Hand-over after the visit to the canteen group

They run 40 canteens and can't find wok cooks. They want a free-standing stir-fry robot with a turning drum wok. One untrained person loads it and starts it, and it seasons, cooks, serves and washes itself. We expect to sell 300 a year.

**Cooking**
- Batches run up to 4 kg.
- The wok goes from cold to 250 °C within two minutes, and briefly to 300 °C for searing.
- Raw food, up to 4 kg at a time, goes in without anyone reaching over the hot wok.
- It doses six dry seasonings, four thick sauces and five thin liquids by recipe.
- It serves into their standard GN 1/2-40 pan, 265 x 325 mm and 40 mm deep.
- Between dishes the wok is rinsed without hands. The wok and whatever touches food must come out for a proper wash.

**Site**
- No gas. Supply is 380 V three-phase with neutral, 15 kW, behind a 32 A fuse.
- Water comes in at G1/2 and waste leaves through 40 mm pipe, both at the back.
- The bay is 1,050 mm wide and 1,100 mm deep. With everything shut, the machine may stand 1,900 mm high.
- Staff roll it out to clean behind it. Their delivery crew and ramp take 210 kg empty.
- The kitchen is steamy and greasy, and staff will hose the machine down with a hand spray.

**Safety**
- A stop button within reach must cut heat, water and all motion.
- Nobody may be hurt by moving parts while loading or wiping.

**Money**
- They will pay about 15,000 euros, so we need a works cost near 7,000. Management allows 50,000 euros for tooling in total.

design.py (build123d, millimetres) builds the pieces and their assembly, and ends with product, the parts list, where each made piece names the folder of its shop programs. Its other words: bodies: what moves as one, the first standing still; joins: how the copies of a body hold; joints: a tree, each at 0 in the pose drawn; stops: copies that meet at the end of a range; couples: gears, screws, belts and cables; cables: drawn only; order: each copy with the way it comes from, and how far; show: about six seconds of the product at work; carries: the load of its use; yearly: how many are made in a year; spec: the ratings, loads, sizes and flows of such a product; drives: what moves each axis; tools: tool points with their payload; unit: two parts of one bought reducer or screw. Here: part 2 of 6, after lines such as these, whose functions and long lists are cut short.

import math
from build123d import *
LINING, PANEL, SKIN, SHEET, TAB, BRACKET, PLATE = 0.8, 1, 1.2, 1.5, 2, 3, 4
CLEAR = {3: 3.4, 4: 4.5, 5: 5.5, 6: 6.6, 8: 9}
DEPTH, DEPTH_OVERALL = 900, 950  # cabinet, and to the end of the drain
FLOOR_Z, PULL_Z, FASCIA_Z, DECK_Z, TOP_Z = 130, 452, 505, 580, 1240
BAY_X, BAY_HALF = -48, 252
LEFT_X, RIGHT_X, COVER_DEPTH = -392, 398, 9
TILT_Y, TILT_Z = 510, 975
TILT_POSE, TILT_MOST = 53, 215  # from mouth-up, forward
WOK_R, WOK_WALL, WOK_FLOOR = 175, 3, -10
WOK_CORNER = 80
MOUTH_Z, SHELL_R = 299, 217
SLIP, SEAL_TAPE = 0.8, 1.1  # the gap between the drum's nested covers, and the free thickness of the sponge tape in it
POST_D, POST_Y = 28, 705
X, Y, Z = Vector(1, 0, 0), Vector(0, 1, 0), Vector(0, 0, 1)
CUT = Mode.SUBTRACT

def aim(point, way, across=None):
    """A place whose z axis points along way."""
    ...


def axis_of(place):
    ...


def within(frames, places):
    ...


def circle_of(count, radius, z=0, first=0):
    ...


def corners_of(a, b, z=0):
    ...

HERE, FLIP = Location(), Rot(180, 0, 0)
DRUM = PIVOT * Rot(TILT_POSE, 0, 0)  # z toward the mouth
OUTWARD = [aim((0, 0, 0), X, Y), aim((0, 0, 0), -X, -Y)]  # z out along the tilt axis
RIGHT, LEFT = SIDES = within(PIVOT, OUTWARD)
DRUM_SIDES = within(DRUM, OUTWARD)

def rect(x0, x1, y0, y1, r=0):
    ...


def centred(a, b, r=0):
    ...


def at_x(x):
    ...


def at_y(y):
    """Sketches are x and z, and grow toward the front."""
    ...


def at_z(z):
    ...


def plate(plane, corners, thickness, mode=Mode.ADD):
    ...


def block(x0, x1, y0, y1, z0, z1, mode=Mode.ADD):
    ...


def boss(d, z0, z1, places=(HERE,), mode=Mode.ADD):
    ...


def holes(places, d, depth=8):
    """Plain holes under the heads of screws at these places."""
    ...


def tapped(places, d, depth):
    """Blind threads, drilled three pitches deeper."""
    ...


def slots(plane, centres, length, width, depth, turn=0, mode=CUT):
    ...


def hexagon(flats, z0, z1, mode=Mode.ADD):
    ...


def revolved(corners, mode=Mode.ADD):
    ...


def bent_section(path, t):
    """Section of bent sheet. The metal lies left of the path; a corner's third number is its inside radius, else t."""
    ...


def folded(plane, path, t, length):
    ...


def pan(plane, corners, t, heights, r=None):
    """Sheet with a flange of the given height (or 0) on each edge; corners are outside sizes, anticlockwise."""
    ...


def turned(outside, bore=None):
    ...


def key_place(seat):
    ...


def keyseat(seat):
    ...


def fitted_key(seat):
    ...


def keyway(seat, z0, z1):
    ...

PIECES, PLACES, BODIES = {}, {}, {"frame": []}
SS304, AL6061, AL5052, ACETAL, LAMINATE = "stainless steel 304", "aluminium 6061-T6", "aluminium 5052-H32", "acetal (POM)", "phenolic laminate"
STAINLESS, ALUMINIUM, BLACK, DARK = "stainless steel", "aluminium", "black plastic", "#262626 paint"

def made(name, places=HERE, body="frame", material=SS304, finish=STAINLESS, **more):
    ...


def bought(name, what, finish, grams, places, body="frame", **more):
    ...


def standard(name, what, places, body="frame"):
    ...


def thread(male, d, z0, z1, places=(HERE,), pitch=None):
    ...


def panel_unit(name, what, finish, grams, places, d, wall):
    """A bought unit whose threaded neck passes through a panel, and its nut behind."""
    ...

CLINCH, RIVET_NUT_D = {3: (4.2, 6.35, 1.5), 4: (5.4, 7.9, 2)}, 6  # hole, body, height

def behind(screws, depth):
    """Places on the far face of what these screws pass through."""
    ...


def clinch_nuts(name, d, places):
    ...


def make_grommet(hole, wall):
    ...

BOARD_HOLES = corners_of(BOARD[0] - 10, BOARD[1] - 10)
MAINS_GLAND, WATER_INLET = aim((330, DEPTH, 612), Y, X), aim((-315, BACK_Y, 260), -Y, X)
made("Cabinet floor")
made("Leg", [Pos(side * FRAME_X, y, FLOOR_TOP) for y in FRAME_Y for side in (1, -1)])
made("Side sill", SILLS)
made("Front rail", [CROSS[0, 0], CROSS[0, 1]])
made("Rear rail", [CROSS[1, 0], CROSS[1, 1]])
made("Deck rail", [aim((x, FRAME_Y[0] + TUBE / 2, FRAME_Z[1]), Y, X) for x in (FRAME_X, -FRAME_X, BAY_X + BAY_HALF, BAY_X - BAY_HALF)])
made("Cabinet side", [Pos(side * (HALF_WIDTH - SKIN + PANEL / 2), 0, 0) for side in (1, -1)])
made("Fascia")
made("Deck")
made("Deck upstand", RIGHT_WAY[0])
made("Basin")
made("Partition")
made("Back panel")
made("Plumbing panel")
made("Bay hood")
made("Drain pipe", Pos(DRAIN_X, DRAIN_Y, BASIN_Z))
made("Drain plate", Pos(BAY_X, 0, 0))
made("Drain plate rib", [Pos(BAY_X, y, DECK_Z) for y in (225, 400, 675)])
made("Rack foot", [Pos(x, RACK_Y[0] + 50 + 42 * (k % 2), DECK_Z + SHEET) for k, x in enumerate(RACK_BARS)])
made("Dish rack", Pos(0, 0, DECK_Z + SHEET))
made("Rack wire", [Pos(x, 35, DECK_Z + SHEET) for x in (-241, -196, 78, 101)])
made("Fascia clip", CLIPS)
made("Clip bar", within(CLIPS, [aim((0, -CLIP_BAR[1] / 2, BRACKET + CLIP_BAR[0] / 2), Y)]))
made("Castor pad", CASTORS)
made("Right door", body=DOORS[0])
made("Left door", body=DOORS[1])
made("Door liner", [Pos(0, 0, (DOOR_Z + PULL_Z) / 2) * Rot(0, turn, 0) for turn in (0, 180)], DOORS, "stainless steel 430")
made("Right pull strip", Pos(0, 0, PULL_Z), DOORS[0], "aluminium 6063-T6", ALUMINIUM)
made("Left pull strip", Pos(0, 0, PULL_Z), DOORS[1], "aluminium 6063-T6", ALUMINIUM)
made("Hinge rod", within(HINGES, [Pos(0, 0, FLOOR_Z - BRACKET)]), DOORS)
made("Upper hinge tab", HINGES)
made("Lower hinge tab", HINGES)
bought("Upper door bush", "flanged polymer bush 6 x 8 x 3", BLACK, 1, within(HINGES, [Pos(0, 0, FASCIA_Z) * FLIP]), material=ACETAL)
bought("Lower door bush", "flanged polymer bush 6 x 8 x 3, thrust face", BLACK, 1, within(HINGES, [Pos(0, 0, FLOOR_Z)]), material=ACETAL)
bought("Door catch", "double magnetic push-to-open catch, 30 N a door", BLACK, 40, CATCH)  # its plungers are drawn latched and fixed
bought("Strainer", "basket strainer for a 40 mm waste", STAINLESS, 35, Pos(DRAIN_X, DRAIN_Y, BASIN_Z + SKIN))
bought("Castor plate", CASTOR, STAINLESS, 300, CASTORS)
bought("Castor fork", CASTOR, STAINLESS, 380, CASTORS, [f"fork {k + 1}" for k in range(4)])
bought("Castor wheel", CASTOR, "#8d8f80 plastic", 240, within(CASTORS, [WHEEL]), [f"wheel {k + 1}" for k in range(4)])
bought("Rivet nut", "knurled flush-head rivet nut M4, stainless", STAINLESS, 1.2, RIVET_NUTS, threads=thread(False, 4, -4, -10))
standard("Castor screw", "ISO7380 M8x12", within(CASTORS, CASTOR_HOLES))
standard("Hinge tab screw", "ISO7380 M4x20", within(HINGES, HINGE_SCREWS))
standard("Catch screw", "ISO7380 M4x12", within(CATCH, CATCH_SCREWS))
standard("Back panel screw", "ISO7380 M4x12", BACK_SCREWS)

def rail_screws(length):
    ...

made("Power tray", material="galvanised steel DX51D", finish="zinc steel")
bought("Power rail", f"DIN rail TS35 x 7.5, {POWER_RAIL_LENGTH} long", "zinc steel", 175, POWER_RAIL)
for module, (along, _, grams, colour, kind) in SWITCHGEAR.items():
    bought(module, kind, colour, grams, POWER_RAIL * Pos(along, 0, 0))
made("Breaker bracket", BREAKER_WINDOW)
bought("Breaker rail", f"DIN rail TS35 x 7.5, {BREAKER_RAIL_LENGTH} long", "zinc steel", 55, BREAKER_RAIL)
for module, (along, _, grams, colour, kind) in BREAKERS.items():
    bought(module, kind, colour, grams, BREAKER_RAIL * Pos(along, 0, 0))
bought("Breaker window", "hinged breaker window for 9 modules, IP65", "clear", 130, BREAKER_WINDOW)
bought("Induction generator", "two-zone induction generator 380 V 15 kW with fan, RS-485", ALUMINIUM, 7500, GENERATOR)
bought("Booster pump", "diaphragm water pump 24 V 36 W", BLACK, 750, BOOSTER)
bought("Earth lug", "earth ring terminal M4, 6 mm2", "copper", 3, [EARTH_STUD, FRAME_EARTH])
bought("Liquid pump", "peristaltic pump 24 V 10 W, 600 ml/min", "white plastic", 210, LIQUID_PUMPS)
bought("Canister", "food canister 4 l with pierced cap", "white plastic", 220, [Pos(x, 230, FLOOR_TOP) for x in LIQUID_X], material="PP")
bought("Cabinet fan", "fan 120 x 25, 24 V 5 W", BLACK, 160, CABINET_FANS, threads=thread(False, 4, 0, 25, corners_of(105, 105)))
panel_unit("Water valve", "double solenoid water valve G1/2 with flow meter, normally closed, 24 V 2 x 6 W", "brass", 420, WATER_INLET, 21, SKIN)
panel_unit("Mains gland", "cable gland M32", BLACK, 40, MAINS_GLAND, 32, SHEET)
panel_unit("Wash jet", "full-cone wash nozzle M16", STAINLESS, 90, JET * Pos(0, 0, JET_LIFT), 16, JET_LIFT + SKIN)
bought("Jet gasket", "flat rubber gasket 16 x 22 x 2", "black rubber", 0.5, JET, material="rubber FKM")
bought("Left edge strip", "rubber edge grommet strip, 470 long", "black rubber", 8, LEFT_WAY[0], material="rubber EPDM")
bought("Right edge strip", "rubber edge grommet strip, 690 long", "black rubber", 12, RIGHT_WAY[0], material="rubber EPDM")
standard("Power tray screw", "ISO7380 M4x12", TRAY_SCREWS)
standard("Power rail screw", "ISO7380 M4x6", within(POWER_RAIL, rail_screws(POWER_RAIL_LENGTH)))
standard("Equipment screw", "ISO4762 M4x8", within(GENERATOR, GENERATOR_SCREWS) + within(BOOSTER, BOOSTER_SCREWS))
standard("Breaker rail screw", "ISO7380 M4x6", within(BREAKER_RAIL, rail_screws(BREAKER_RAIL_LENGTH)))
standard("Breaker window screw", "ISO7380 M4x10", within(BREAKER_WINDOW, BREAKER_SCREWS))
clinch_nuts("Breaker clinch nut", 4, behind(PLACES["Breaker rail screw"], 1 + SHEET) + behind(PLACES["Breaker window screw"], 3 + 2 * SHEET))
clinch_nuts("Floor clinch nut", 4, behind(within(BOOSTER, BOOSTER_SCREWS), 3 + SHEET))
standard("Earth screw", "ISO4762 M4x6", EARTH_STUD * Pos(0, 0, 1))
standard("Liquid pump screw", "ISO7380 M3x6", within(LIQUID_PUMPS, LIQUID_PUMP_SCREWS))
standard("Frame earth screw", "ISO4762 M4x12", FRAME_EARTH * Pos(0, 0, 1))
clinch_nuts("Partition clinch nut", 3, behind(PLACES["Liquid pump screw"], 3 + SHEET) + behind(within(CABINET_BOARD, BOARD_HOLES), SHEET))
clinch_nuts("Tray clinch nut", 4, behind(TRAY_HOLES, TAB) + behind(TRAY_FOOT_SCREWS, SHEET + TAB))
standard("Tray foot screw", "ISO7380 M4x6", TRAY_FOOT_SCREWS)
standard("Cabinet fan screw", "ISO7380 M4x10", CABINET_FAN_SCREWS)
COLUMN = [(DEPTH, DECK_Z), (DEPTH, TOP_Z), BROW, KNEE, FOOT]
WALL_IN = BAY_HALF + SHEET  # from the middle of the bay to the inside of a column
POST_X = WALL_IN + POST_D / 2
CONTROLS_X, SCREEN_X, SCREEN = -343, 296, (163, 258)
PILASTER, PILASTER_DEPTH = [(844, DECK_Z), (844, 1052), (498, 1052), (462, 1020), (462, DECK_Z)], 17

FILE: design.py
SPLASH = [(DEPTH, TOP_Z), (884, TOP_Z, 4), (884, 700, 120), (846, 597), (846, DECK_Z)]


def on_column(edge, x, z=None, y=None):
    """A place on the outside of a column's band, at a height or depth along one edge of its outline."""
    a, b = Vector(x, *COLUMN[edge]), Vector(x, *COLUMN[edge + 1])
    share = (z - a.Z) / (b.Z - a.Z) if y is None else (y - a.Y) / (b.Y - a.Y)
    return aim(a + (b - a) * share, (b - a).cross(X), X)


COVER = [(DEPTH, DECK_Z + 2), *COLUMN[1:4], tuple(on_column(3, 0, DECK_Z + 2).position)[1:]]
TAB_REACH = 13


def tab_place(point, inward, outward):
    """A cover tab on a wall's inner face at point; its screw comes from outward."""
    return aim(Vector(point) + inward * TAB_REACH, outward, inward.cross(outward))


def column_tabs(x, outward):
    spots = [on_column(0, x, 640), on_column(0, x, 1120), on_column(1, x, y=600), on_column(1, x, y=300), on_column(2, x, 890), on_column(3, x, 630)]
    return [tab_place((spot * Pos(0, 0, -SHEET)).position, -axis_of(spot), outward) for spot in spots]


COLUMN_TABS = column_tabs(RIGHT_X - PANEL, X) + column_tabs(LEFT_X + PANEL, -X)
COLUMN_SCREWS = within(COLUMN_TABS, [Pos(0, 0, PANEL)])
TOUCHSCREEN, START = on_column(2, SCREEN_X, 1082), on_column(2, SCREEN_X, 883)
GAUGE, STOP, TAP = on_column(2, CONTROLS_X, 1184), on_column(2, CONTROLS_X, 1046), on_column(3, CONTROLS_X, 732)
ANTENNA, RINSE = aim((BAY_X + BAY_HALF, 420, 1222), -X, -Y), aim((BAY_X - BAY_HALF, 300, 651), X, Y)
GUN_HOOK = aim((LEFT_X, 235, 1234), -X, -Y)
SCREEN_BACK = 28
SCREEN_SCREWS = [p * FLIP for p in corners_of(75, 75, -SCREEN_BACK - SHEET)]  # VESA 75
CONTROL_PLATE = aim((BAY_X + WALL_IN + 16, 750, 740), X, Y)
CONTROLLER, DRIVER_RAIL, DRIVER_RAIL_LENGTH = CONTROL_PLATE * Pos(0, 70, 0), CONTROL_PLATE * Pos(0, -65, 0), 190
COLUMN_FAN, FAN_SPACING = aim(((BAY_X + WALL_IN + RIGHT_X - COVER_DEPTH) / 2, DEPTH - SHEET, 1028), -Y, X), 71.5
COLUMN_FAN_SCREWS = within(COLUMN_FAN, [p * FLIP for p in corners_of(FAN_SPACING, FAN_SPACING, -SHEET)])
DRIVERS = {
    "Spin driver": (-50, (40, 100, 90), 280, BLACK, "clip-on brushless motor driver 48 V 10 A, RS-485, address 2"),
    "Stirrer driver": (0, (40, 100, 90), 280, BLACK, "clip-on brushless motor driver 48 V 10 A, RS-485, address 3"),
    "Feeder driver": (48, (36, 90, 70), 150, "green plastic", "clip-on DC servo driver 24 V 6 A with encoder input, RS-485"),
}


def column_wall(x):
    plate(at_x(x), [COLUMN[0], *[(*c, 2 * SHEET) for c in COLUMN[1:4]], COLUMN[4]], SHEET)
    boss(HOUSING_D + 2, 0, WALL_IN + 1, SIDES, CUT)


def make_right_wall():
    with BuildPart() as part:
        column_wall(BAY_X + BAY_HALF)
        holes([ANTENNA], 8.3)
    return part.part


def make_left_wall():
    with BuildPart() as part:
        column_wall(BAY_X - WALL_IN)
        holes([RINSE], 12.3)
    return part.part


def column_band(x0, x1, side):
    folded(at_x(x0), COLUMN, SHEET, x1 - x0)
    slots(at_z(TOP_Z - SHEET), [(BAY_X + side * (POST_X - 10), POST_Y)], POST_D + 20.4, POST_D + 0.4, SHEET)
    slots(at_y(DEPTH), [((x0 + x1) / 2, z + 14 * k) for z in (690, 1000) for k in range(6)], 0.6 * (x1 - x0), 5, SHEET)  # vents


def make_right_band():
    with BuildPart() as part:
        column_band(BAY_X + WALL_IN, RIGHT_X - COVER_DEPTH, 1)
        plate(Plane(TOUCHSCREEN), centred(SCREEN[0] - 18, SCREEN[1] - 18, 4), -SHEET, CUT)
        holes(COLUMN_FAN_SCREWS, CLEAR[4])
        holes([START], 22.3)  # IEC 60947-5-1 panel hole
        holes([FEEDER_WAY], FEEDER_WAY_D)
        holes([MAINS_GLAND], 32.5)
        holes([RELEASE], RELEASE_D)
    return part.part


def make_left_band():
    with BuildPart() as part:
        column_band(LEFT_X + COVER_DEPTH, BAY_X - WALL_IN, -1)
        holes([STOP], 22.3)  # IEC 60947-5-1 panel hole
        holes([GAUGE, TAP], 16.3)
        plate(at_z(TOP_Z - SHEET), rect(ARM_X[0] + 12, ARM_X[1] - 12, ARM_Y[0] + 6, ARM_Y[1] - 6, 6), SHEET, CUT)
    return part.part


def make_right_cover():
    with BuildPart() as part:
        pan(Plane((RIGHT_X, 0, 0), -Y, -X), [(-y, z) for y, z in COVER[::-1]], PANEL, [COVER_DEPTH - 0.3] * 4 + [0], TAB)
        holes(COLUMN_SCREWS, CLEAR[4])
    return part.part


def make_left_cover():
    with BuildPart() as part:
        pan(at_x(LEFT_X), COVER, PANEL, [COVER_DEPTH - 0.3] * 4 + [0], TAB)
        holes(COLUMN_SCREWS, CLEAR[4])
    return part.part


def make_cover_tab():
    with BuildPart() as part:
        folded(at_x(-9), [(8, 0), (-TAB_REACH, 0), (-TAB_REACH, -25)], PLATE, 18)
        holes([HERE], 4)
    return part.part


def pilaster(side):
    with BuildPart() as part:
        pan(at_x(BAY_HALF - PILASTER_DEPTH), PILASTER, PANEL, [PILASTER_DEPTH] * 4 + [0])
        boss(HOUSING_D + 1, 0, BAY_HALF, [aim((0, TILT_Y, TILT_Z), X)], CUT)
        if side < 0:
            mirror(about=Plane.YZ, mode=Mode.REPLACE)
    return part.part


def make_right_pilaster():
    return pilaster(1)


def make_left_pilaster():
    return pilaster(-1)


def make_splash_wall():
    with BuildPart() as part:
        folded(at_x(-BAY_HALF), SPLASH, PANEL, 2 * BAY_HALF)
    return part.part


GUIDE_FOOT = [(-17, -16), (-4, 0)]


def make_mouth_guide():
    """A splash guide beside the wok's mouth."""
    with BuildPart() as part:
        pan(Plane.XY, rect(0, 62, 0, 84), BRACKET, [15, 0, 0, 0])
        folded(at_y(84), [*GUIDE_FOOT, (1, 0)], BRACKET, 76)
    return part.part


def make_control_plate():
    with BuildPart() as part:
        folded(at_y(125), [(110, -16), (110, 0), (-110, 0), (-110, -16)], TAB, 250)
        holes(within(CONTROL_PLATE.inverse() * CONTROLLER, BOARD_HOLES), CLINCH[3][0])
        holes(within(CONTROL_PLATE.inverse() * DRIVER_RAIL, rail_screws(DRIVER_RAIL_LENGTH)), CLINCH[4][0])
    return part.part


def make_touchscreen():
    with BuildPart() as part:
        plate(Plane.XY, centred(*SCREEN, 9), 3)
        plate(at_z(2.7), centred(136, 217), 1, CUT)
        plate(at_z(-SCREEN_BACK), centred(SCREEN[0] - 19, SCREEN[1] - 19, 4), SCREEN_BACK)
        holes(SCREEN_SCREWS, 4, 10)
    return part.part


def make_screen_clamp():
    half, back = SCREEN[1] / 2, -SCREEN_BACK - SHEET
    with BuildPart() as part:
        folded(at_x(-50), [(-half, -SHEET), (-half, back), (half, back), (half, -SHEET)], SHEET, 100)
        holes(SCREEN_SCREWS, CLEAR[4])
    return part.part


def make_stop_button():
    with BuildPart() as part:
        revolved([(0, -12), (11, -12), (11, 0), (21, 0), (21, 1.5), (15, 1.5), (15, 10), (10, 10), (10, 16), (20, 16), (20, 27, 3), (0, 28)])
        block(-7.5, 7.5, -7.5, 7.5, -45, -12)
    return part.part


def make_start_button():
    with BuildPart() as part:
        revolved([(0, -30), (9, -30), (9, -12), (11, -12), (11, 0), (13.5, 0), (12.5, 2.5), (7, 2.5), (7, 1.5), (6, 1.5), (6, 3.5), (0, 3.5)])
    return part.part


def make_gauge():
    with BuildPart() as part:
        revolved([(0, -22), (8, -22), (8, 0), (27, 0), (27, 10, 2), (23, 10), (22, 7), (0, 7)])
        with Locations(*[Rot(0, 0, 22.5 * k - 45) * Pos(19, 0, 7) for k in range(13)]):  # half a bar each
            Box(4, 0.6, 0.6, mode=CUT)
        block(-20, 20, -1, 1, 7.5, 8.5)
        boss(6, 7, 9)
    return part.part


TAP_NOSE = TAP.inverse() * Pos((TAP * Pos(0, 0, 40)).position)  # upright, in the middle of the valve's body
TAP_STEM = TAP_NOSE * aim((0, -14, 0), -Y, X)


def make_spray_tap():
    with BuildPart() as part:
        boss(16, -16, 36)
        hexagon(22, 0, 6)
        boss(22, -26, 13, [TAP_NOSE])
        boss(15, -42, -26, [TAP_NOSE])
        boss(12, -8, 0, [TAP_STEM])
    return part.part


def make_tap_handle():
    with BuildPart() as part:
        plate(at_z(0.1), [(-4, -15, 2), (4, -15, 2), (10, 0, 8), (4, 15, 2), (-4, 15, 2), (-10, 0, 8)], 12)
    return part.part


def make_rinse_nozzle():
    with BuildPart() as part:
        boss(12, -14, 0)
        hexagon(17, 0, 5)
        revolved([(0, 5), (6, 5), (6, 14, 3), (0, 14)])
        boss(6, 0, 15, [aim((0, 0, 9), -Y)])
    return part.part


def make_antenna():
    whip = aim((0, 0, 8), (0, 1, 0.12))
    with BuildPart() as part:
        boss(8, -12, 0)
        boss(12, 0, 14)
        boss(6, 0, 60, [whip])
        boss(9, 60, 80, [whip])
    return part.part


GUN = Pos(LEFT_X - 18, GUN_HOOK.position.Y, GUN_HOOK.position.Z)  # the top of its hanging eye


def make_gun_hook():
    with BuildPart() as part:
        folded(at_x(-4), [(-20, 0), (0, 0), (0, 28), (8, 31)], TAB, 16)
    return part.part


def make_spray_gun():
    with BuildPart() as part:
        plate(at_z(-148), centred(22, 30, 5), 132)
    return part.part


def make_spray_gun_head():
    with BuildPart() as part:
        plate(at_x(-7), [(15, -16), (15, 18, 14), (-26, 18, 14), (-26, -22), (-15, -22), (-15, -16)], 14)
        plate(at_x(-7), rect(-14, 6, -13, 0, 1.5), 14, CUT)
    return part.part


def make_spray_gun_nozzle():
    with BuildPart() as part:
        slots(at_y(-15), [(0, -34)], 24, 15, 12, 90, Mode.ADD)
        slots(at_y(-24), [(0, -34)], 14, 7, 3, 90)
    return part.part


def make_spray_gun_union():
    with BuildPart() as part:
        hexagon(14, -160, -148)
        plate(at_y(4), [(0, -151), (14, -151, 4), (14, -122, 1), (11.3, -122, 1), (11.3, -148, 0.3), (0, -148)], 8)  # trigger, drawn fixed
    return part.part


SPRAY_GUN, SPRAY_TAP = "kitchen spray gun with hanging eye", "bulkhead ball valve M16 with blue handle"
made("Right wall")
made("Left wall")
made("Right band")
made("Left band")
made("Right cover")
made("Left cover")
made("Right pilaster", Pos(BAY_X, 0, 0))
made("Left pilaster", Pos(BAY_X, 0, 0))
made("Splash wall", Pos(BAY_X, 0, 0))
GUIDE_RISE, GUIDE_PITCH = 24, 30
GUIDE_TURN = Rot(GUIDE_PITCH, 0, 0) * Rot(0, 180 + GUIDE_RISE, 0)
GUIDE_REACH = max((GUIDE_TURN * Pos(x, 0, z)).position.X for x, z, _ in bent_section(GUIDE_FOOT, BRACKET))
made("Mouth guide", Pos(BAY_X + BAY_HALF - GUIDE_REACH, 196, 1194) * GUIDE_TURN)
made("Control plate", CONTROL_PLATE)
made("Screen clamp", TOUCHSCREEN)
made("Gun hook", GUN_HOOK)
bought("Touchscreen", "10.1 inch touch panel computer 24 V 12 W, RS-485, Wi-Fi", "#141c2e plastic", 950, TOUCHSCREEN, threads=thread(False, 4, -SHEET, -10, SCREEN_SCREWS))
panel_unit("Stop button", "emergency stop button, 40 mm head, 2 NC contacts", "#a01018 plastic", 70, STOP, 22, SHEET)
panel_unit("Start button", "push button 22 mm, 3 NO contacts", "dark grey plastic", 35, START, 22, SHEET)
panel_unit("Gauge", "water pressure gauge 54 mm, 0 to 6 bar", "chrome", 90, GAUGE, 16, SHEET)
panel_unit("Spray tap", SPRAY_TAP, "chrome", 170, TAP, 16, SHEET)
panel_unit("Rinse nozzle", "flat-fan rinse nozzle M12", "chrome", 25, RINSE, 12, SHEET)
panel_unit("Antenna", "Wi-Fi antenna with bulkhead base", "dark grey plastic", 15, ANTENNA, 8, SHEET)
bought("Tap handle", SPRAY_TAP, "#1f32c8 plastic", 6, TAP * TAP_STEM, "tap handle")
bought("Spray gun", SPRAY_GUN, "#8e8e8e plastic", 160, GUN)
bought("Spray gun head", SPRAY_GUN, BLACK, 25, GUN)
bought("Spray gun nozzle", SPRAY_GUN, "brass", 20, GUN)
bought("Spray gun union", SPRAY_GUN, "brass", 15, GUN)
bought("Driver rail", f"DIN rail TS35 x 7.5, {DRIVER_RAIL_LENGTH} long", "zinc steel", 60, DRIVER_RAIL)
for module, (along, _, grams, colour, kind) in DRIVERS.items():
    bought(module, kind, colour, grams, DRIVER_RAIL * Pos(along, 0, 0))
bought("Column fan", "fan 80 x 25, 24 V 3 W, with M4 inserts", BLACK, 85, COLUMN_FAN, threads=thread(False, 4, 0, 25, corners_of(FAN_SPACING, FAN_SPACING)))
standard("Column fan screw", "ISO7380 M4x10", COLUMN_FAN_SCREWS)
standard("Driver rail screw", "ISO7380 M4x6", within(DRIVER_RAIL, rail_screws(DRIVER_RAIL_LENGTH)))
clinch_nuts("Controller clinch nut", 3, behind(within(CONTROLLER, BOARD_HOLES), TAB))
clinch_nuts("Rail clinch nut", 4, behind(PLACES["Driver rail screw"], 1 + TAB))
standard("Screen screw", "ISO7380 M4x8", within(TOUCHSCREEN, SCREEN_SCREWS))
standard("Column cover screw", "ISO7380 M4x6", COLUMN_SCREWS)

# ---------------------------------------------------------------- nozzle arm
ARM_X, ARM_Y = (-377, BAY_X - WALL_IN), (370, 440)
ARM_RISE, ARM_REACH, ARM_THICK, ARM_ROUND, ARM_ROOT_Z = 15, 195, 51, 13, 1286
ARM = Pos(ARM_X[1], sum(ARM_Y) / 2, ARM_ROOT_Z) * Rot(0, -ARM_RISE, 0)  # x along its underside
NOZZLES = [ARM * Pos(ARM_REACH - 22 - 14 * (k % 2), 10 * (k - 2), -SHEET) * FLIP for k in range(5)]
LIQUID_NOZZLE, NOZZLE_BORE, TUBE_CLIP = [-15, (5.5, -12), (4.5, -5), (6, 0), (9, 2.5)], 3, (4.5, 7.5, 5)  # barb, neck, shank, head


def arm_point(along, up):
    point = (ARM * Pos(along, 0, up)).position
    return (point.X, point.Z)


ARM_TIP = (arm_point(ARM_REACH, 0), arm_point(ARM_REACH, ARM_THICK))
ARM_KINK = (ARM_X[0] + 22, ARM_TIP[1][1] - (ARM_TIP[1][0] - ARM_X[0] - 22) * math.tan(math.radians(ARM_RISE)))
ARM_OUTLINE = [(ARM_X[0], TOP_Z), (ARM_X[1], TOP_Z), arm_point(0, 0), *ARM_TIP, ARM_KINK, (ARM_X[0], ARM_KINK[1])]
ARM_HALF = (ARM_Y[1] - ARM_Y[0]) / 2
ARM_TABS = [ARM * tab_place((along, side * (SHEET - ARM_HALF), 0), Y * side, -Z) for along in (30, 130) for side in (1, -1)]  # the underside comes off with its nozzles and tubes
ARM_SCREWS = within(ARM_TABS, [Pos(0, 0, SHEET)])


def arm_cheek(front):
    with BuildPart() as part:
        pan(at_y(ARM_HALF), ARM_OUTLINE, SHEET, [0, 0, 0, ARM_HALF, 0, 0, ARM_HALF], ARM_ROUND)
        if front:
            mirror(about=Plane.XZ, mode=Mode.REPLACE)
    return part.part


def make_arm_front():
    return arm_cheek(True)


def make_arm_back():
    return arm_cheek(False)


def round_arm_end(part, end):
    fillet([e for e in part.edges() if abs(e.length - SHEET) < 0.01 and math.dist((e.center().X, e.center().Z), end) < SHEET], ARM_ROUND + SHEET)


def make_arm_top():
    with BuildPart() as part:
        folded(at_y(ARM_HALF), [ARM_OUTLINE[6], ARM_KINK, ARM_TIP[1]], SHEET, 2 * ARM_HALF)
        round_arm_end(part, ARM_OUTLINE[6])
        round_arm_end(part, ARM_TIP[1])
    return part.part


def make_arm_underside():
    with BuildPart() as part:
        folded(at_y(ARM_HALF), ARM_OUTLINE[3:0:-1], SHEET, 2 * ARM_HALF)
        round_arm_end(part, ARM_TIP[0])
        holes(within(ARM_MIDDLE.inverse(), NOZZLES), LIQUID_NOZZLE[3][0] + 0.1)
        holes(within(ARM_MIDDLE.inverse(), ARM_SCREWS), CLEAR[4])
    return part.part


def make_liquid_nozzle():
    with BuildPart() as part:
        turned(LIQUID_NOZZLE)
        boss(NOZZLE_BORE, LIQUID_NOZZLE[0], LIQUID_NOZZLE[-1][1], mode=CUT)
    return part.part


ARM_MIDDLE = Pos(0, sum(ARM_Y) / 2, 0)
made("Arm front", ARM_MIDDLE)
made("Arm back", ARM_MIDDLE)
made("Arm top", ARM_MIDDLE)
made("Arm underside", ARM_MIDDLE)
made("Liquid nozzle", NOZZLES)
bought("Tube clip", "stainless spring clip 7 x 5 with finger tabs", STAINLESS, 0.8, within(NOZZLES, [Pos(0, 0, -11)]))  # drawn without its tabs, as one with the tube's wall under it
standard("Arm screw", "ISO7380 M4x6", ARM_SCREWS)

# ---------------------------------------------------------------- tilt axis, with z outward from the middle of the drum
CHEEK_Z, CHEEK_HALF, CHEEK_TOP = (190, 210), 38, 55
CRADLE_Z, CRADLE_R = (-62, -50), SHELL_R - SKIN - SHEET - 2 * SLIP
TILT_BEARING, TILT_SEAL, TILT_BEARING_Z = (40, 62, 12), (45, 62, 8), 243  # 6908
HOUSING_D, WEB_T, FLANGE_T, TORQUE_T = 74, 6, 11, 5
TILT_SHIM = (40.1, 46, 1)  # a pack on each side, 0 to 2, takes up the welded width and leaves 0.1 of end play
WEB_Z = WALL_IN + WEB_T
BEARING_HOUSING = [232, (HOUSING_D, WEB_Z), (110, WEB_Z + FLANGE_T)]
BEARING_HOUSING_BORE = [232, (61.98, TILT_BEARING_Z + 12), (55, WEB_Z + FLANGE_T)]
PILOT_D, DRIVE_BORE, IDLE_BORE = 36, 20, 22
TRUNNION = [204, (PILOT_D - 0.04, CHEEK_Z[1]), (70, 218), (45, TILT_BEARING_Z - TILT_SHIM[2])]
DRIVE_TRUNNION, IDLE_TRUNNION = [*TRUNNION, (40.01, 286), (34.97, 382)], [*TRUNNION, (40.01, 278), (34.97, 291)]
GEARBOX_Z, WORM_DROP, TILT_RATIO = (286, 398), 63, 300  # size 63 worm case: 144 x 174, 112 over the hub, M8 on a 95 circle
TILT_KEY = (35, 10, 56, sum(GEARBOX_Z) / 2)
TRUNNION_SCREWS, TRUNNION_DOWEL = circle_of(6, 28.5, 218), Pos(0, 28.5, 218)
HOUSING_SCREWS = circle_of(4, 46, WEB_Z + FLANGE_T)
GEARBOX_SCREWS = [p * FLIP for p in circle_of(4, 47.5, GEARBOX_Z[0] - TORQUE_T, 45)]
TORQUE_SCREWS = corners_of(70, 216, WEB_Z + TORQUE_T)
SERVO = aim((162, -WORM_DROP, sum(GEARBOX_Z) / 2), -X, Y)  # 60 mm servo face: pilot 50, bolt circle 70, shaft 14
SERVO_SCREWS, SERVO_KEY = [p * FLIP for p in circle_of(4, 35, -7, 45)], (14, 5, 18, 19)
WORM_SCREW = aim((0, -13, 18), -Y)
RELEASE, RELEASE_D = aim((BAY_X + sum(GEARBOX_Z) / 2 + 10, DEPTH, TILT_Z - WORM_DROP), Y), 60  # opens on the servo's hexagon and brake lever
STOP_R, LIMIT_R, STOP_ARM_Z, STOP_ARM_BORE, STOP_ARM_FLAT, TILT_STOP_D = 70, 85, (278, 290), 35, 27.5, 25
LIMIT_FACE, STOP_ARM_WIDTH, FLAG_WIDTH = 16, 20, 12
LIMITS = [Rot(0, 0, 270 + side * (TILT_MOST / 2 + 6.5)) * Pos(LIMIT_R, 0, WEB_Z) * Rot(0, 0, -90 * side) for side in (1, -1)]  # they trip 1.5 degrees past each end of the range
TILT_STOPS = [Rot(0, 0, 270 + side * (TILT_MOST / 2 + 22)) * Pos(STOP_R, 0, WEB_Z) for side in (1, -1)]  # met 3 degrees past each end
LIMIT_SCREW, STOP_ARM_SCREWS = Pos(13, 0, 4), [aim(way * STOP_ARM_FLAT + Z * sum(STOP_ARM_Z) / 2, way) for way in (Y, -Y, -X)]
STOP_ARM = LEFT * Rot(0, 0, 270 + TILT_MOST / 2 - TILT_POSE)
CHEEK_SCREWS = [aim((x, CRADLE_Z[0], sum(CHEEK_Z) / 2), -Y) for x in (-26, 26)]
FORMER_R, FORMER_TOP, FORMER_WAY, FORMER_AIR = (186, 190), 280, 25, 20
FORMER_SCREW = aim((0, 45, FORMER_R[0] - 0.06), -Z)
FRAME_HALF, FRAME_FLANGE = 105, 36
LOOP_X, LOOP_Z = (378, -368), (645, 880)  # the drum's cables hang in a loop in each column
LOOP_CLIPS = [aim((x, TILT_Y + FRAME_HALF + PLATE, 800), Y, X * side) for x, side in zip(LOOP_X, (1, -1))]
LOOP_CLIP_BORE, LOOP_CLIP_RISE, LOOP_CLIP_SCREW = 19, 12, Pos(-18, 0, 2)


def make_column_frame():
    with BuildPart() as part:
        folded(at_y(135), [(-FRAME_HALF, WALL_IN + FRAME_FLANGE), (-FRAME_HALF, WALL_IN, 9), (FRAME_HALF, WALL_IN, 9), (FRAME_HALF, WALL_IN + FRAME_FLANGE)], WEB_T, 135 + TILT_Z - DECK_Z)
        boss(HOUSING_D + 0.3, WALL_IN, WEB_Z, mode=CUT)
        plate(at_z(WALL_IN), rect(-70, 70, -360, -145, 25), WEB_T, CUT)
        holes(HOUSING_SCREWS + TORQUE_SCREWS, 5, 18)
        holes(TILT_STOPS, TILT_STOP_D + 0.2)
        holes(within(LIMITS, [LIMIT_SCREW]), 4, 12)
    return part.part


def make_bearing_housing():
    with BuildPart() as part:
        turned(BEARING_HOUSING, BEARING_HOUSING_BORE)
        holes(HOUSING_SCREWS, CLEAR[5], FLANGE_T)
    return part.part


def cable_bore(steps):
    return [steps[0], (IDLE_BORE if steps == IDLE_TRUNNION else DRIVE_BORE, steps[-1][1])]


def trunnion(steps):
    turned(steps, cable_bore(steps))
    holes(TRUNNION_SCREWS, CLEAR[6])
    holes([TRUNNION_DOWEL], 5.1)


def make_drive_trunnion():
    with BuildPart() as part:
        trunnion(DRIVE_TRUNNION)
        keyseat(TILT_KEY)
    return part.part


def make_idle_trunnion():
    with BuildPart() as part:
        trunnion(IDLE_TRUNNION)
        holes(within(DRUM_SIDES[1].inverse() * STOP_ARM, STOP_ARM_SCREWS), 6, 20)
    return part.part


def make_trunnion_liner(steps):
    start, (bore, end) = cable_bore(steps)
    with BuildPart() as part:
        boss(bore + 0.2, start, end)
        boss(bore + 8, end, end + 1)
        boss(bore - 1.2, start, end + 1, mode=CUT)
    return part.part


def loop_bracket(x):
    """A flat bar from the column frame's flange to the clip at this x."""
    with BuildPart() as part:
        plate(at_z(-PLATE), rect(WALL_IN + FRAME_FLANGE - 18 - abs(x - BAY_X), 8, -10, 10, 3), PLATE)
        holes([LOOP_CLIP_SCREW], 4)
    return part.part


def make_right_loop_bracket():
    return loop_bracket(LOOP_X[0])


def make_left_loop_bracket():
    return loop_bracket(LOOP_X[1])


def make_loop_clip():
    bundle = aim((0, 0, LOOP_CLIP_RISE), Y)
    with BuildPart() as part:
        plate(Plane.XY, rect(-25, 0, -7, 7, 2), 2)
        boss(2 * LOOP_CLIP_RISE - 0.4, -7.5, 7.5, [bundle])
        boss(LOOP_CLIP_BORE, -7.5, 7.5, [bundle], CUT)
        holes([LOOP_CLIP_SCREW], CLEAR[4])
    return part.part


def make_cradle_cheek():
    with BuildPart() as part:
        block(-CHEEK_HALF, CHEEK_HALF, CRADLE_Z[1], CHEEK_TOP, *CHEEK_Z)
        boss(PILOT_D, *CHEEK_Z, mode=CUT)
        holes(TRUNNION_SCREWS, 6, 30)
        holes([TRUNNION_DOWEL], 5, 30)
        holes([FORMER_SCREW], 4, 30)
        tapped(within(CHEEK_SCREWS, [Pos(0, 0, CRADLE_Z[0] - CRADLE_Z[1])]), 8, 16)
    return part.part


def make_dowel(d, length):
    with BuildPart() as part:
        turned([0, (d, length)])
    return part.part


def make_torque_bracket():
    crown = GEARBOX_Z[0] - TORQUE_T
    with BuildPart() as part:
        folded(at_x(-50), [(-122, WEB_Z), (-82, WEB_Z), (-62, crown), (62, crown), (82, WEB_Z), (122, WEB_Z)], TORQUE_T, 100)
        boss(54, crown, GEARBOX_Z[0], mode=CUT)
        holes(GEARBOX_SCREWS, CLEAR[8])
        holes(TORQUE_SCREWS, CLEAR[5] + 0.3)
    return part.part

def make_tilt_gearbox():
    middle = sum(GEARBOX_Z) / 2
    with BuildPart() as part:
        plate(at_z(GEARBOX_Z[0] + 6), rect(-72, 72, -102, 72, 14), GEARBOX_Z[1] - GEARBOX_Z[0] - 12)
        boss(115, *GEARBOX_Z)
        boss(58, 12, 92, [SERVO])
        plate(Plane(SERVO), centred(62, 62, 4), 12)
        boss(50.1, *GEARBOX_Z, mode=CUT)
        boss(110, middle - 14.1, middle + 14.1, mode=CUT)
        boss(17.1, 0, 216, [SERVO], CUT)
        boss(28.1, 0, 40.1, [SERVO], CUT)
        boss(50.05, 0, 3.5, [SERVO], CUT)
        boss(9, -1, 20, [SERVO * WORM_SCREW], CUT)
        holes(GEARBOX_SCREWS, 8, 19)
        holes(within(SERVO, SERVO_SCREWS), 5, 19)
    return part.part


def make_tilt_worm_wheel():
    middle = sum(GEARBOX_Z) / 2
    with BuildPart() as part:
        boss(50, *GEARBOX_Z)
        boss(108, middle - 14, middle + 14)
        boss(35, *GEARBOX_Z, mode=CUT)
        keyway(TILT_KEY, *GEARBOX_Z)
    return part.part


def make_tilt_worm():
    with BuildPart() as part:
        boss(28, 5, 40)
        boss(17, 40, 215)
        boss(14, 5, 32, mode=CUT)
        keyway(SERVO_KEY, 5, 32)
        holes([WORM_SCREW], 5)
    return part.part


def make_tilt_servo():
    with BuildPart() as part:
        plate(at_z(-150), centred(60, 60, 4), 150)
        boss(15, 0, 143, SERVO_SCREWS, CUT)
        boss(50, 0, 3)
        block(30, 42, -12, 12, -140, -112)
        boss(14.1, -10, 3, mode=CUT)
        boss(30.6, -90.1, -9.9, mode=CUT)
        boss(10.1, -150, -90, mode=CUT)
        block(-5, 5, -30, -22, -175, -150)  # brake release lever
        holes(SERVO_SCREWS, CLEAR[5])
    return part.part


def make_tilt_rotor():
    with BuildPart() as part:
        boss(30, -90, -10)
        boss(14, -10, 30)
        boss(10, -152, -90)
        hexagon(8, -166, -152)  # for winding the drum back by hand
        fitted_key(SERVO_KEY)
    return part.part


def make_stop_arm():
    """Its wide part meets the stops; its narrow end is the flag that passes over the limit sensors' faces."""
    side = [(0, STOP_ARM_WIDTH / 2), (STOP_R + 2, STOP_ARM_WIDTH / 2, 4), (LIMIT_R - LIMIT_FACE / 2, FLAG_WIDTH / 2, 4), (LIMIT_R + LIMIT_FACE / 2, FLAG_WIDTH / 2, 2)]
    with BuildPart() as part:
        plate(at_z(STOP_ARM_Z[0]), centred(2 * STOP_ARM_FLAT, 2 * STOP_ARM_FLAT, 14), STOP_ARM_Z[1] - STOP_ARM_Z[0])
        plate(at_z(STOP_ARM_Z[0]), [(x, -y, *r) for x, y, *r in side] + side[::-1], STOP_ARM_Z[1] - STOP_ARM_Z[0])
        boss(STOP_ARM_BORE, *STOP_ARM_Z, mode=CUT)
        holes(STOP_ARM_SCREWS, 6.2, 12)
    return part.part


def make_tilt_stop():
    """Plug-welded from the back of the column frame."""
    with BuildPart() as part:
        boss(TILT_STOP_D, -WEB_T / 2, STOP_ARM_Z[1] - WEB_Z)
    return part.part


def make_limit_switch():
    with BuildPart() as part:
        block(7 - LIMIT_FACE, 7, -LIMIT_FACE / 2, LIMIT_FACE / 2, 0, 16.5)
        block(7, 19, -5, 5, 0, 4)
        holes([LIMIT_SCREW], CLEAR[4])
    return part.part


TILT_GEARBOX = "planetary and worm reducer, size 63, 300:1, 200 N m, with the large hollow shaft 35"
# The driver's current limit is set to 1 N m: at 300:1 and half lost in the worm, 150 N m at the drum.
TILT_SERVO = "servo motor 48 V 400 W, 1.27 N m, with hand-release brake, second shaft end, absolute encoder and built-in safety driver (STO, SLS, SLT, SLP)"
made("Column frame", SIDES)
made("Bearing housing", SIDES, material=AL6061, finish=ALUMINIUM)
made("Drive trunnion", DRUM_SIDES[0], "drum")
made("Idle trunnion", DRUM_SIDES[1], "drum")
made("Cradle cheek", DRUM_SIDES, "drum", AL6061, ALUMINIUM)
made("Torque bracket", RIGHT)
made("Tilt stop", within(LEFT, TILT_STOPS))
made("Stop arm", STOP_ARM, "drum", "mild steel S235", "zinc steel")
made("Right loop bracket", LOOP_CLIPS[0])
made("Left loop bracket", LOOP_CLIPS[1])
bought("Loop clip", "rubber-lined P-clip DIN 3016, 19 x 15", "zinc steel", 14, LOOP_CLIPS)
bought("Drive liner", "flanged PTFE cable sleeve 20 x 0.6, cut to length", "white plastic", 15, DRUM_SIDES[0], "drum", material="PTFE")
bought("Idle liner", "flanged PTFE cable sleeve 22 x 0.6, cut to length", "white plastic", 9, DRUM_SIDES[1], "drum", material="PTFE")
bought("Tilt bearing outer", "sealed ball bearing 6908, 40 x 62 x 12", "steel", 75, within(SIDES, [Pos(0, 0, TILT_BEARING_Z)]))
bought("Tilt bearing inner", "sealed ball bearing 6908, 40 x 62 x 12", "steel", 37, PLACES["Tilt bearing outer"], "drum")
bought("Tilt seal", "shaft lip seal 45 x 62 x 8", "black rubber", 18, within(SIDES, [Pos(0, 0, 241) * FLIP]), material="rubber FKM")
bought("Tilt key", "parallel key DIN 6885 A 10 x 8 x 56", "steel", 34, DRUM_SIDES[0] * key_place(TILT_KEY), "drum")
bought("Tilt gearbox", TILT_GEARBOX, "#3c5a8c paint", 4200, RIGHT, threads=thread(False, 8, -TORQUE_T, -19, GEARBOX_SCREWS) + thread(False, 5, -7, -19, within(SERVO, SERVO_SCREWS)))
bought("Tilt worm wheel", TILT_GEARBOX, "bronze", 2000, DRUM_SIDES[0], "drum")
bought("Tilt worm", TILT_GEARBOX, "steel", 550, RIGHT * SERVO, "tilt rotor", threads=thread(False, 5, 1, -6.5, [WORM_SCREW]))
bought("Tilt servo", TILT_SERVO, "black paint", 1500, RIGHT * SERVO)
bought("Tilt rotor", TILT_SERVO, "steel", 400, RIGHT * SERVO, "tilt rotor")
bought("Tilt shim", "pack of shim rings 40 x 46, stainless", STAINLESS, 3, within(SIDES, [Pos(0, 0, TILT_BEARING_Z - TILT_SHIM[2])]), "drum")
bought("Limit switch", "inductive proximity sensor 24 V, 4 mm range", "orange plastic", 20, within(LEFT, LIMITS))
bought("Release plug", "blind rubber grommet for a 60 mm hole", "black rubber", 9, RELEASE, material="rubber EPDM")
standard("Dowel", "ISO2338 5x16", within(DRUM_SIDES, [TRUNNION_DOWEL * Pos(0, 0, -19)]), "drum")
standard("Trunnion screw", "ISO4762 M6x25", within(DRUM_SIDES, TRUNNION_SCREWS), "drum")
standard("Cheek screw", "ISO4762 M8x25", within(DRUM_SIDES, CHEEK_SCREWS), "drum")
standard("Bearing housing screw", "ISO4762 M5x16", within(SIDES, HOUSING_SCREWS))
standard("Gearbox screw", "ISO7380 M8x16", within(RIGHT, GEARBOX_SCREWS))
standard("Torque bracket screw", "ISO4762 M5x10", within(RIGHT, TORQUE_SCREWS))
standard("Servo screw", "ISO4762 M5x16", within(RIGHT * SERVO, SERVO_SCREWS))
standard("Worm screw", "ISO4026 M5x6", RIGHT * SERVO * WORM_SCREW, "tilt rotor")
standard("Stop arm screw", "ISO4762 M6x16", within(STOP_ARM, STOP_ARM_SCREWS), "drum")
standard("Limit switch screw", "ISO4762 M4x8", within(PLACES["Limit switch"], [LIMIT_SCREW]))
standard("Loop clip screw", "ISO4762 M4x6", within(LOOP_CLIPS, [LOOP_CLIP_SCREW]))

# ---------------------------------------------------------------- drum skin and wok, with z from the tilt axis toward the mouth
SHELL_Z, COLLAR_Z, RING_Z = (-104, 222), (198, 282), (268, 291)
COLLAR_R = SHELL_R + SLIP + BRACKET
RING_R = COLLAR_R + SLIP + TAB
RING_BORE_R, WOK_RIM_R, WOK_RIM_FALL = 186, 206, 1  # the wok's rim roofs the gap to the mouth ring, and drains into the wok
MOUTH_RING = [(RING_BORE_R, RING_Z[1] - TAB), (WOK_RIM_R, RING_Z[1] - TAB, 4), (RING_R - TAB, RING_Z[1] - 4, 4), (RING_R - TAB, RING_Z[0])]
REAR_COVER = [(CRADLE_R + SLIP, CRADLE_Z[1]), (CRADLE_R + SLIP, -209, 80), (10, -209)]
WOK_PILOT, CLAMP_T, WOK_SEAT, WOK_BOLT_R = 40, 5, WOK_FLOOR - WOK_WALL - BRACKET, 33
WOK = [(WOK_RIM_R, MOUTH_Z), (WOK_R, MOUTH_Z - WOK_RIM_FALL, 3), (WOK_R, WOK_FLOOR, WOK_CORNER), (WOK_PILOT / 2 + 0.1, WOK_FLOOR)]
WOK_SPACER, WOK_DOWEL, BREAK_D, WOK_CORD = (CLEAR[5], 10, BRACKET), (6, 18), 85, 3.53
WOK_DOWEL_HOLE = WOK_DOWEL[0] + 0.3  # the pilot centres the wok; the dowels leave it room to grow with heat, and bear before the screws do
TRUNNION_WINDOW = 76
TRUNNION_GASKET = (TRUNNION[2][0], TRUNNION_WINDOW + 2, TRUNNION[2][1] - CHEEK_Z[1])  # free size; the window squeezes it by a quarter


def round_drum(radius, z, angles):
    return [Rot(0, 0, a) * aim((radius, 0, z), X) for a in angles]


SKIN_ANGLES = (18, 66, 114, 162)  # cover screws, all on the upper side
SHELL_SCREWS = round_drum(SHELL_R, sum(CRADLE_Z) / 2, SKIN_ANGLES)
COLLAR_SCREWS, RING_SCREWS = round_drum(COLLAR_R, 211, SKIN_ANGLES), round_drum(RING_R, 275, SKIN_ANGLES)
SEAL_BANDS = {  # inside radius, span, the screws that pass
    "Plate band": (CRADLE_R, CRADLE_Z, SHELL_SCREWS),
    "Shell seal": (SHELL_R - SKIN - SLIP, (SHELL_Z[0], CRADLE_Z[1]), SHELL_SCREWS),
    "Collar seal": (SHELL_R, (COLLAR_Z[0], SHELL_Z[1]), COLLAR_SCREWS),
    "Ring seal": (COLLAR_R, (RING_Z[0], COLLAR_Z[1]), RING_SCREWS),
}
COVER_SPACER = (4.3, 9, SLIP)  # a washer in the tape at each cover screw: the screws come tight on it, and the covers stay centred
COVER_SPACERS = [place for radius, _, screws in SEAL_BANDS.values() for place in round_drum(radius - 0.02, screws[0].position.Z, SKIN_ANGLES)]  # drawn flat in the curved gap
REAR_FACE = Pos(0, 0, REAR_COVER[2][1] - SHEET) * FLIP
VENT_D, VENT_NUT = 75, (75, 88, 6)
DRUM_VENTS = [Pos(-30 * side, 83 * side, 0) * REAR_FACE for side in (1, -1)]  # air in, air out
WOK_SCREWS, WOK_DOWELS = circle_of(6, WOK_BOLT_R, WOK_FLOOR + CLAMP_T), circle_of(2, WOK_BOLT_R, WOK_FLOOR + CLAMP_T, 90)


def make_drum_shell():
    with BuildPart() as part:
        revolved(rect(SHELL_R - SKIN, SHELL_R, *SHELL_Z))
        boss(TRUNNION_WINDOW, 200, SHELL_R + 1, OUTWARD, CUT)
        holes(SHELL_SCREWS, CLEAR[4])
        holes(COLLAR_SCREWS, 2.3)
    return part.part


def make_drum_collar():
    with BuildPart() as part:
        revolved(rect(COLLAR_R - BRACKET, COLLAR_R, *COLLAR_Z))
        holes(COLLAR_SCREWS, 3.2)
        holes(RING_SCREWS, 3)
    return part.part


def make_mouth_ring():
    with BuildPart() as part:
        revolved(bent_section(MOUTH_RING, TAB))
        holes(RING_SCREWS, CLEAR[3])
    return part.part


def make_rear_cover():
    with BuildPart() as part:
        revolved(bent_section(REAR_COVER, SHEET))
        holes(SHELL_SCREWS, CLEAR[4])
        holes(DRUM_VENTS, VENT_D + 1)
    return part.part


def make_seal_band(radius, span, screws):
    with BuildPart() as part:
        revolved(rect(radius, radius + SEAL_TAPE, *span))
        holes(screws, COVER_SPACER[1] + 0.2)
    return part.part


def make_mouth_seal():
    """Grips the mouth ring's edge. Its lip leans outward under the wok's rim, so that wash water presses it shut; free, it stands 2 higher"""
    r, top, under, rim = RING_BORE_R, RING_Z[1], RING_Z[1] - TAB, MOUTH_Z - WOK_WALL - 0.15
    with BuildPart() as part:
        revolved([(r + 6, under), (r, under), (r, top), (r + 7, top), (r + 16, rim), (r + 13.5, rim - 0.1), (r + 6, top + 1.5), (r - 1.5, top + 1.5), (r - 1.5, under - 1.5), (r + 6, under - 1.5)])
    return part.part


def make_drum_vent():
    """Air passes under the cap's skirt and over a standpipe; spray does not."""
    with BuildPart() as part:
        revolved([(34, -9), (VENT_D / 2, -9), (VENT_D / 2, 0), (44, 0), (44, 3), (36, 3), (36, 26), (34, 26)])
        with Locations(*circle_of(4, 35, 35)):
            Box(1.8, 6, 19)
        revolved([(0, 44), (56, 44, 8), (56, 14), (58, 14), (58, 46, 10), (0, 46)])
    return part.part


def make_blind_plug(hole, wall):
    with BuildPart() as part:
        add(make_grommet(hole, wall))
        boss(hole, 0, 1.5)
    return part.part


def make_wok():
    with BuildPart() as part:
        revolved(bent_section(WOK, WOK_WALL))
        holes(WOK_SCREWS, CLEAR[5], 12)
        holes(WOK_DOWELS, WOK_DOWEL_HOLE, 12)
    return part.part


def wok_washer(d, z, t, screw_hole):
    with BuildPart() as part:
        boss(d, z, z + t)
        boss(WOK_PILOT + 0.3, z, z + t, mode=CUT)
        holes(WOK_SCREWS, screw_hole, 12)
        holes(WOK_DOWELS, WOK_DOWEL_HOLE + 0.1, 12)
    return part.part


def make_wok_clamp_disc():
    return wok_washer(94, WOK_FLOOR, CLAMP_T, CLEAR[5])


def make_thermal_break():
    """Only a filler: ceramic spacers in it take the screws' pull, two dowels the torque, and the O-ring round it seals."""
    return wok_washer(BREAK_D, WOK_SEAT, BRACKET, WOK_SPACER[1] + 0.1)


def make_o_ring(bore, wide, high):
    with BuildPart() as part:
        revolved(rect(bore / 2, bore / 2 + wide, 0, high, 0.45 * high))
    return part.part


made("Drum shell", DRUM, "drum")
made("Drum collar", DRUM, "drum", AL5052, DARK)
made("Mouth ring", DRUM, "drum", AL5052, "#383838 paint")
made("Rear cover", DRUM, "drum", AL5052, DARK)
made("Wok", DRUM, "wok", "steel DC01", "#1c1c1c paint")
made("Wok clamp disc", DRUM, "wok", "mild steel S235", "#303030 paint")
made("Thermal break", DRUM, "wok", "PTFE", "white plastic")
for band, (radius, (start, end), _) in SEAL_BANDS.items():
    bought(band, f"self-adhesive silicone sponge tape {end - start} x {SEAL_TAPE}", "black rubber", end - start, DRUM, "drum", material="silicone")
bought("Mouth seal", "edge-grip lip seal, FKM with PTFE face, ring 372", "black rubber", 85, DRUM, "drum", material="rubber FKM")
bought("Trunnion gasket", "self-adhesive silicone sponge ring 70 x 78 x 8", "black rubber", 3, within(DRUM_SIDES, [Pos(0, 0, CHEEK_Z[1])]), "drum", material="silicone")
bought("Drum vent", "hose-proof mushroom vent M75 with gasket and washable grease mesh", BLACK, 75, within(DRUM, DRUM_VENTS), "drum", threads=thread(True, VENT_D, 0, -9, pitch=1.5))
bought("Drum vent nut", "round lock nut M75x1.5, polyamide", BLACK, 12, behind(PLACES["Drum vent"], SHEET), "drum", threads=thread(False, VENT_D, 0, VENT_NUT[2], pitch=1.5))
bought("Cover plug", "blind rubber grommet for a 20 mm hole", "black rubber", 2, DRUM * REAR_FACE, "drum", material="rubber EPDM")
bought("Wok spacer", "zirconia washer 5.5 x 10 x 3", "white plastic", 1, within(DRUM, circle_of(6, WOK_BOLT_R, WOK_SEAT)), "wok")
bought("Wok O-ring", "O-ring 85 x 3.53, FFKM for 320 C, squeezed to 3", "black rubber", 5, DRUM * Pos(0, 0, WOK_SEAT + (BRACKET - WOK_CORD) / 2), "wok", material="rubber FKM")
standard("Wok dowel", "ISO2338 6x18", within(within(DRUM, WOK_DOWELS), [Pos(0, 0, -WOK_DOWEL[1])]), "wok")
standard("Cover spacer", "ISO7089 M4", within(DRUM, COVER_SPACERS), "drum")
standard("Shell screw", "ISO7380 M4x12", within(DRUM, SHELL_SCREWS), "drum")
standard("Collar screw", "TAPPING 2.9x9.5", within(DRUM, COLLAR_SCREWS), "drum")
standard("Mouth ring screw", "ISO7380 M3x6", within(DRUM, RING_SCREWS), "drum")
standard("Wok screw", "ISO7380 M5x16", within(DRUM, WOK_SCREWS), "wok")

# ---------------------------------------------------------------- spin and stirrer drives
WOK_BEARING, WOK_SEAL, WOK_BEARING_Z = (35, 55, 10), (40, 55, 7), (-47, -84)  # 6907
STIRRER_BEARING, STIRRER_SEAL, STIRRER_BEARING_Z = (15, 24, 5), (18, 28, 7), -17  # 6802, in the spindle
TAIL_BEARING, TAIL_SPACER, TAIL_BEARING_Z = (12, 21, 5), (12.05, 14.8, 4), -143  # 6801, in the tail housing
SPINDLE = [-112, (30, -104), (27.6, -101.5), (31.97, -83.5), (35.01, -37), (40, -27), (94, WOK_SEAT), (WOK_PILOT, -4)]
SPINDLE_BORE = [-112, (20, -17), (23.98, -12), (28, -4)]
SPINDLE_HOUSING = [-84, (69.96, CRADLE_Z[1]), (100, -42), (70, -28)]
SPINDLE_HOUSING_BORE = [-84, (54.98, -74), (49, -47), (54.98, -28)]
SPINDLE_SPACER, SPINDLE_SPACER_BORE = [-74, (41, -47)], [-74, (35.1, -47)]
STIRRER_SHAFT = [-157, (10, -147), (7.8, -144.5), (11.99, -138), (15, -12), (18, -2), (14.97, 42), (7.8, 44.5), (10, 54)]
WOK_KEY, STIRRER_KEY, HUB_KEY, PINION_KEY = (32, 6, 14, -93), (15, 5, 20, -124.5), (15, 5, 20, 28), (14, 5, 36, 30)
MODULE, GEAR_TEETH, PINION_TEETH, BACKLASH = 2, 50, 25, 0.15
GEAR_D, PINION_D, GEAR_CENTRES = MODULE * (GEAR_TEETH + 2), MODULE * (PINION_TEETH + 2), MODULE * (GEAR_TEETH + PINION_TEETH) / 2
WOK_GEAR, WOK_GEAR_BORE = [-102, (GEAR_D, -86), (41, -84)], [-102, (32, -84)]
STIRRER_GEAR, STIRRER_GEAR_BORE = [0, (GEAR_D, 12), (26, 21)], [0, (15.02, 21)]
STIRRER_GEAR_SEAT, STIRRER_GEAR_SCREW = Pos(0, 0, -114) * FLIP, aim((-12.5, 0, 17), -X)
PINION, PINION_BORE = [0, (PINION_D, 18), (30, 36)], [0, (14, 36)]
PINION_SCREW = aim((-15, 0, 27), -X)
BRIDGE_Z, TAIL_SEAT, GEARMOTOR_SEAT = -140, 34, 40
TAIL_HOUSING, TAIL_HOUSING_BORE = [TAIL_BEARING_Z, (TAIL_SEAT - 0.03, BRIDGE_Z + PLATE), (58, -131)], [TAIL_BEARING_Z, (20.99, -138), (18, -136), (28, -131)]
TAIL_SCREWS = [p * FLIP for p in circle_of(2, 23, BRIDGE_Z, 90)]
BRIDGE_DOWEL, BRIDGE_DOWELS = (8, 16), [Pos(70 * side, 97 * side, CRADLE_Z[1]) * FLIP for side in (1, -1)]
GEARMOTORS = circle_of(2, GEAR_CENTRES, BRIDGE_Z)
PINIONS = [GEARMOTORS[0] * Pos(0, 0, 55) * FLIP, GEARMOTORS[1] * Pos(0, 0, 9)]
GEARMOTOR_SCREWS = circle_of(4, 32.5, PLATE, 45)
BRIDGE_SCREWS = [p * FLIP for p in corners_of(200, 200, CRADLE_Z[0] - PLATE)]
SPINDLE_SCREWS = circle_of(4, 43, -42, 45)
# Cooling air: inlet vent, duct, fan, across the floor coil, out through the former, up over the wall coils,
# round the baffles, down the upper side, through the plate's notches, past the motors, outlet vent.
DRUM_FAN, DRUM_FAN_T, DUCT_FLANGE = Pos(-15, 155, CRADLE_Z[0]) * FLIP, 38, 4
DUCT_SCREWS = [Pos(side * FAN_SPACING / 2, -FAN_SPACING / 2, DUCT_FLANGE) for side in (1, -1)]
DRUM_FAN_SCREWS = within(DRUM_FAN * Pos(0, 0, DRUM_FAN_T), DUCT_SCREWS)
AIR_NOTCHES = (24, 120)
DRUM_EARTH = Rot(0, 0, 229) * Pos(202, 0, CRADLE_Z[1])
# In each zone a pyrometer and a separate limiter look at the middle of the heated band. The coils run only while the wok turns.
# The controller holds the wok at up to 260 C, and lets it peak at 300 C for searing.
FLOOR_SIGHT_R, SENSOR_D = 101, 12
FLOOR_SIGHTS = [Rot(0, 0, a) * Pos(FLOOR_SIGHT_R, 0, CRADLE_Z[0]) * FLIP for a in (22.5, -22.5)]
WALL_SIGHTS = [aim((0, -FORMER_R[1], z), -Y, -Z) for z in (180, 120)]
PYROMETERS, LIMITERS = ([floor, wall] for floor, wall in zip(FLOOR_SIGHTS, WALL_SIGHTS))
COIL_DISC_Z, COIL_T, FLOOR_WINDINGS = -25, 8, (54, 108)
FLOOR_TURNS, WALL_TURNS, TURN_PITCH, FERRITE_BARS = 10, 15, 4, 16  # turns in each winding, of 10 mm2 litz laid on edge
COIL_POSTS = corners_of(270, 180, CRADLE_Z[1])
COIL_POST = (10, 4.5, COIL_DISC_Z - CRADLE_Z[1])
CRADLE_BORE, CABLE_DROP, CABLE_WAY_D = 70, 166, 26
CUTOUT = Rot(0, 0, -22.5) * Pos(157, 0, COIL_DISC_Z)
INSULATION_T, SCREEN_Z, SCREEN_SPAN = 5, (50, 220), 164
WALL_COILS = [Rot(0, 0, a) for a in (225, 315)]
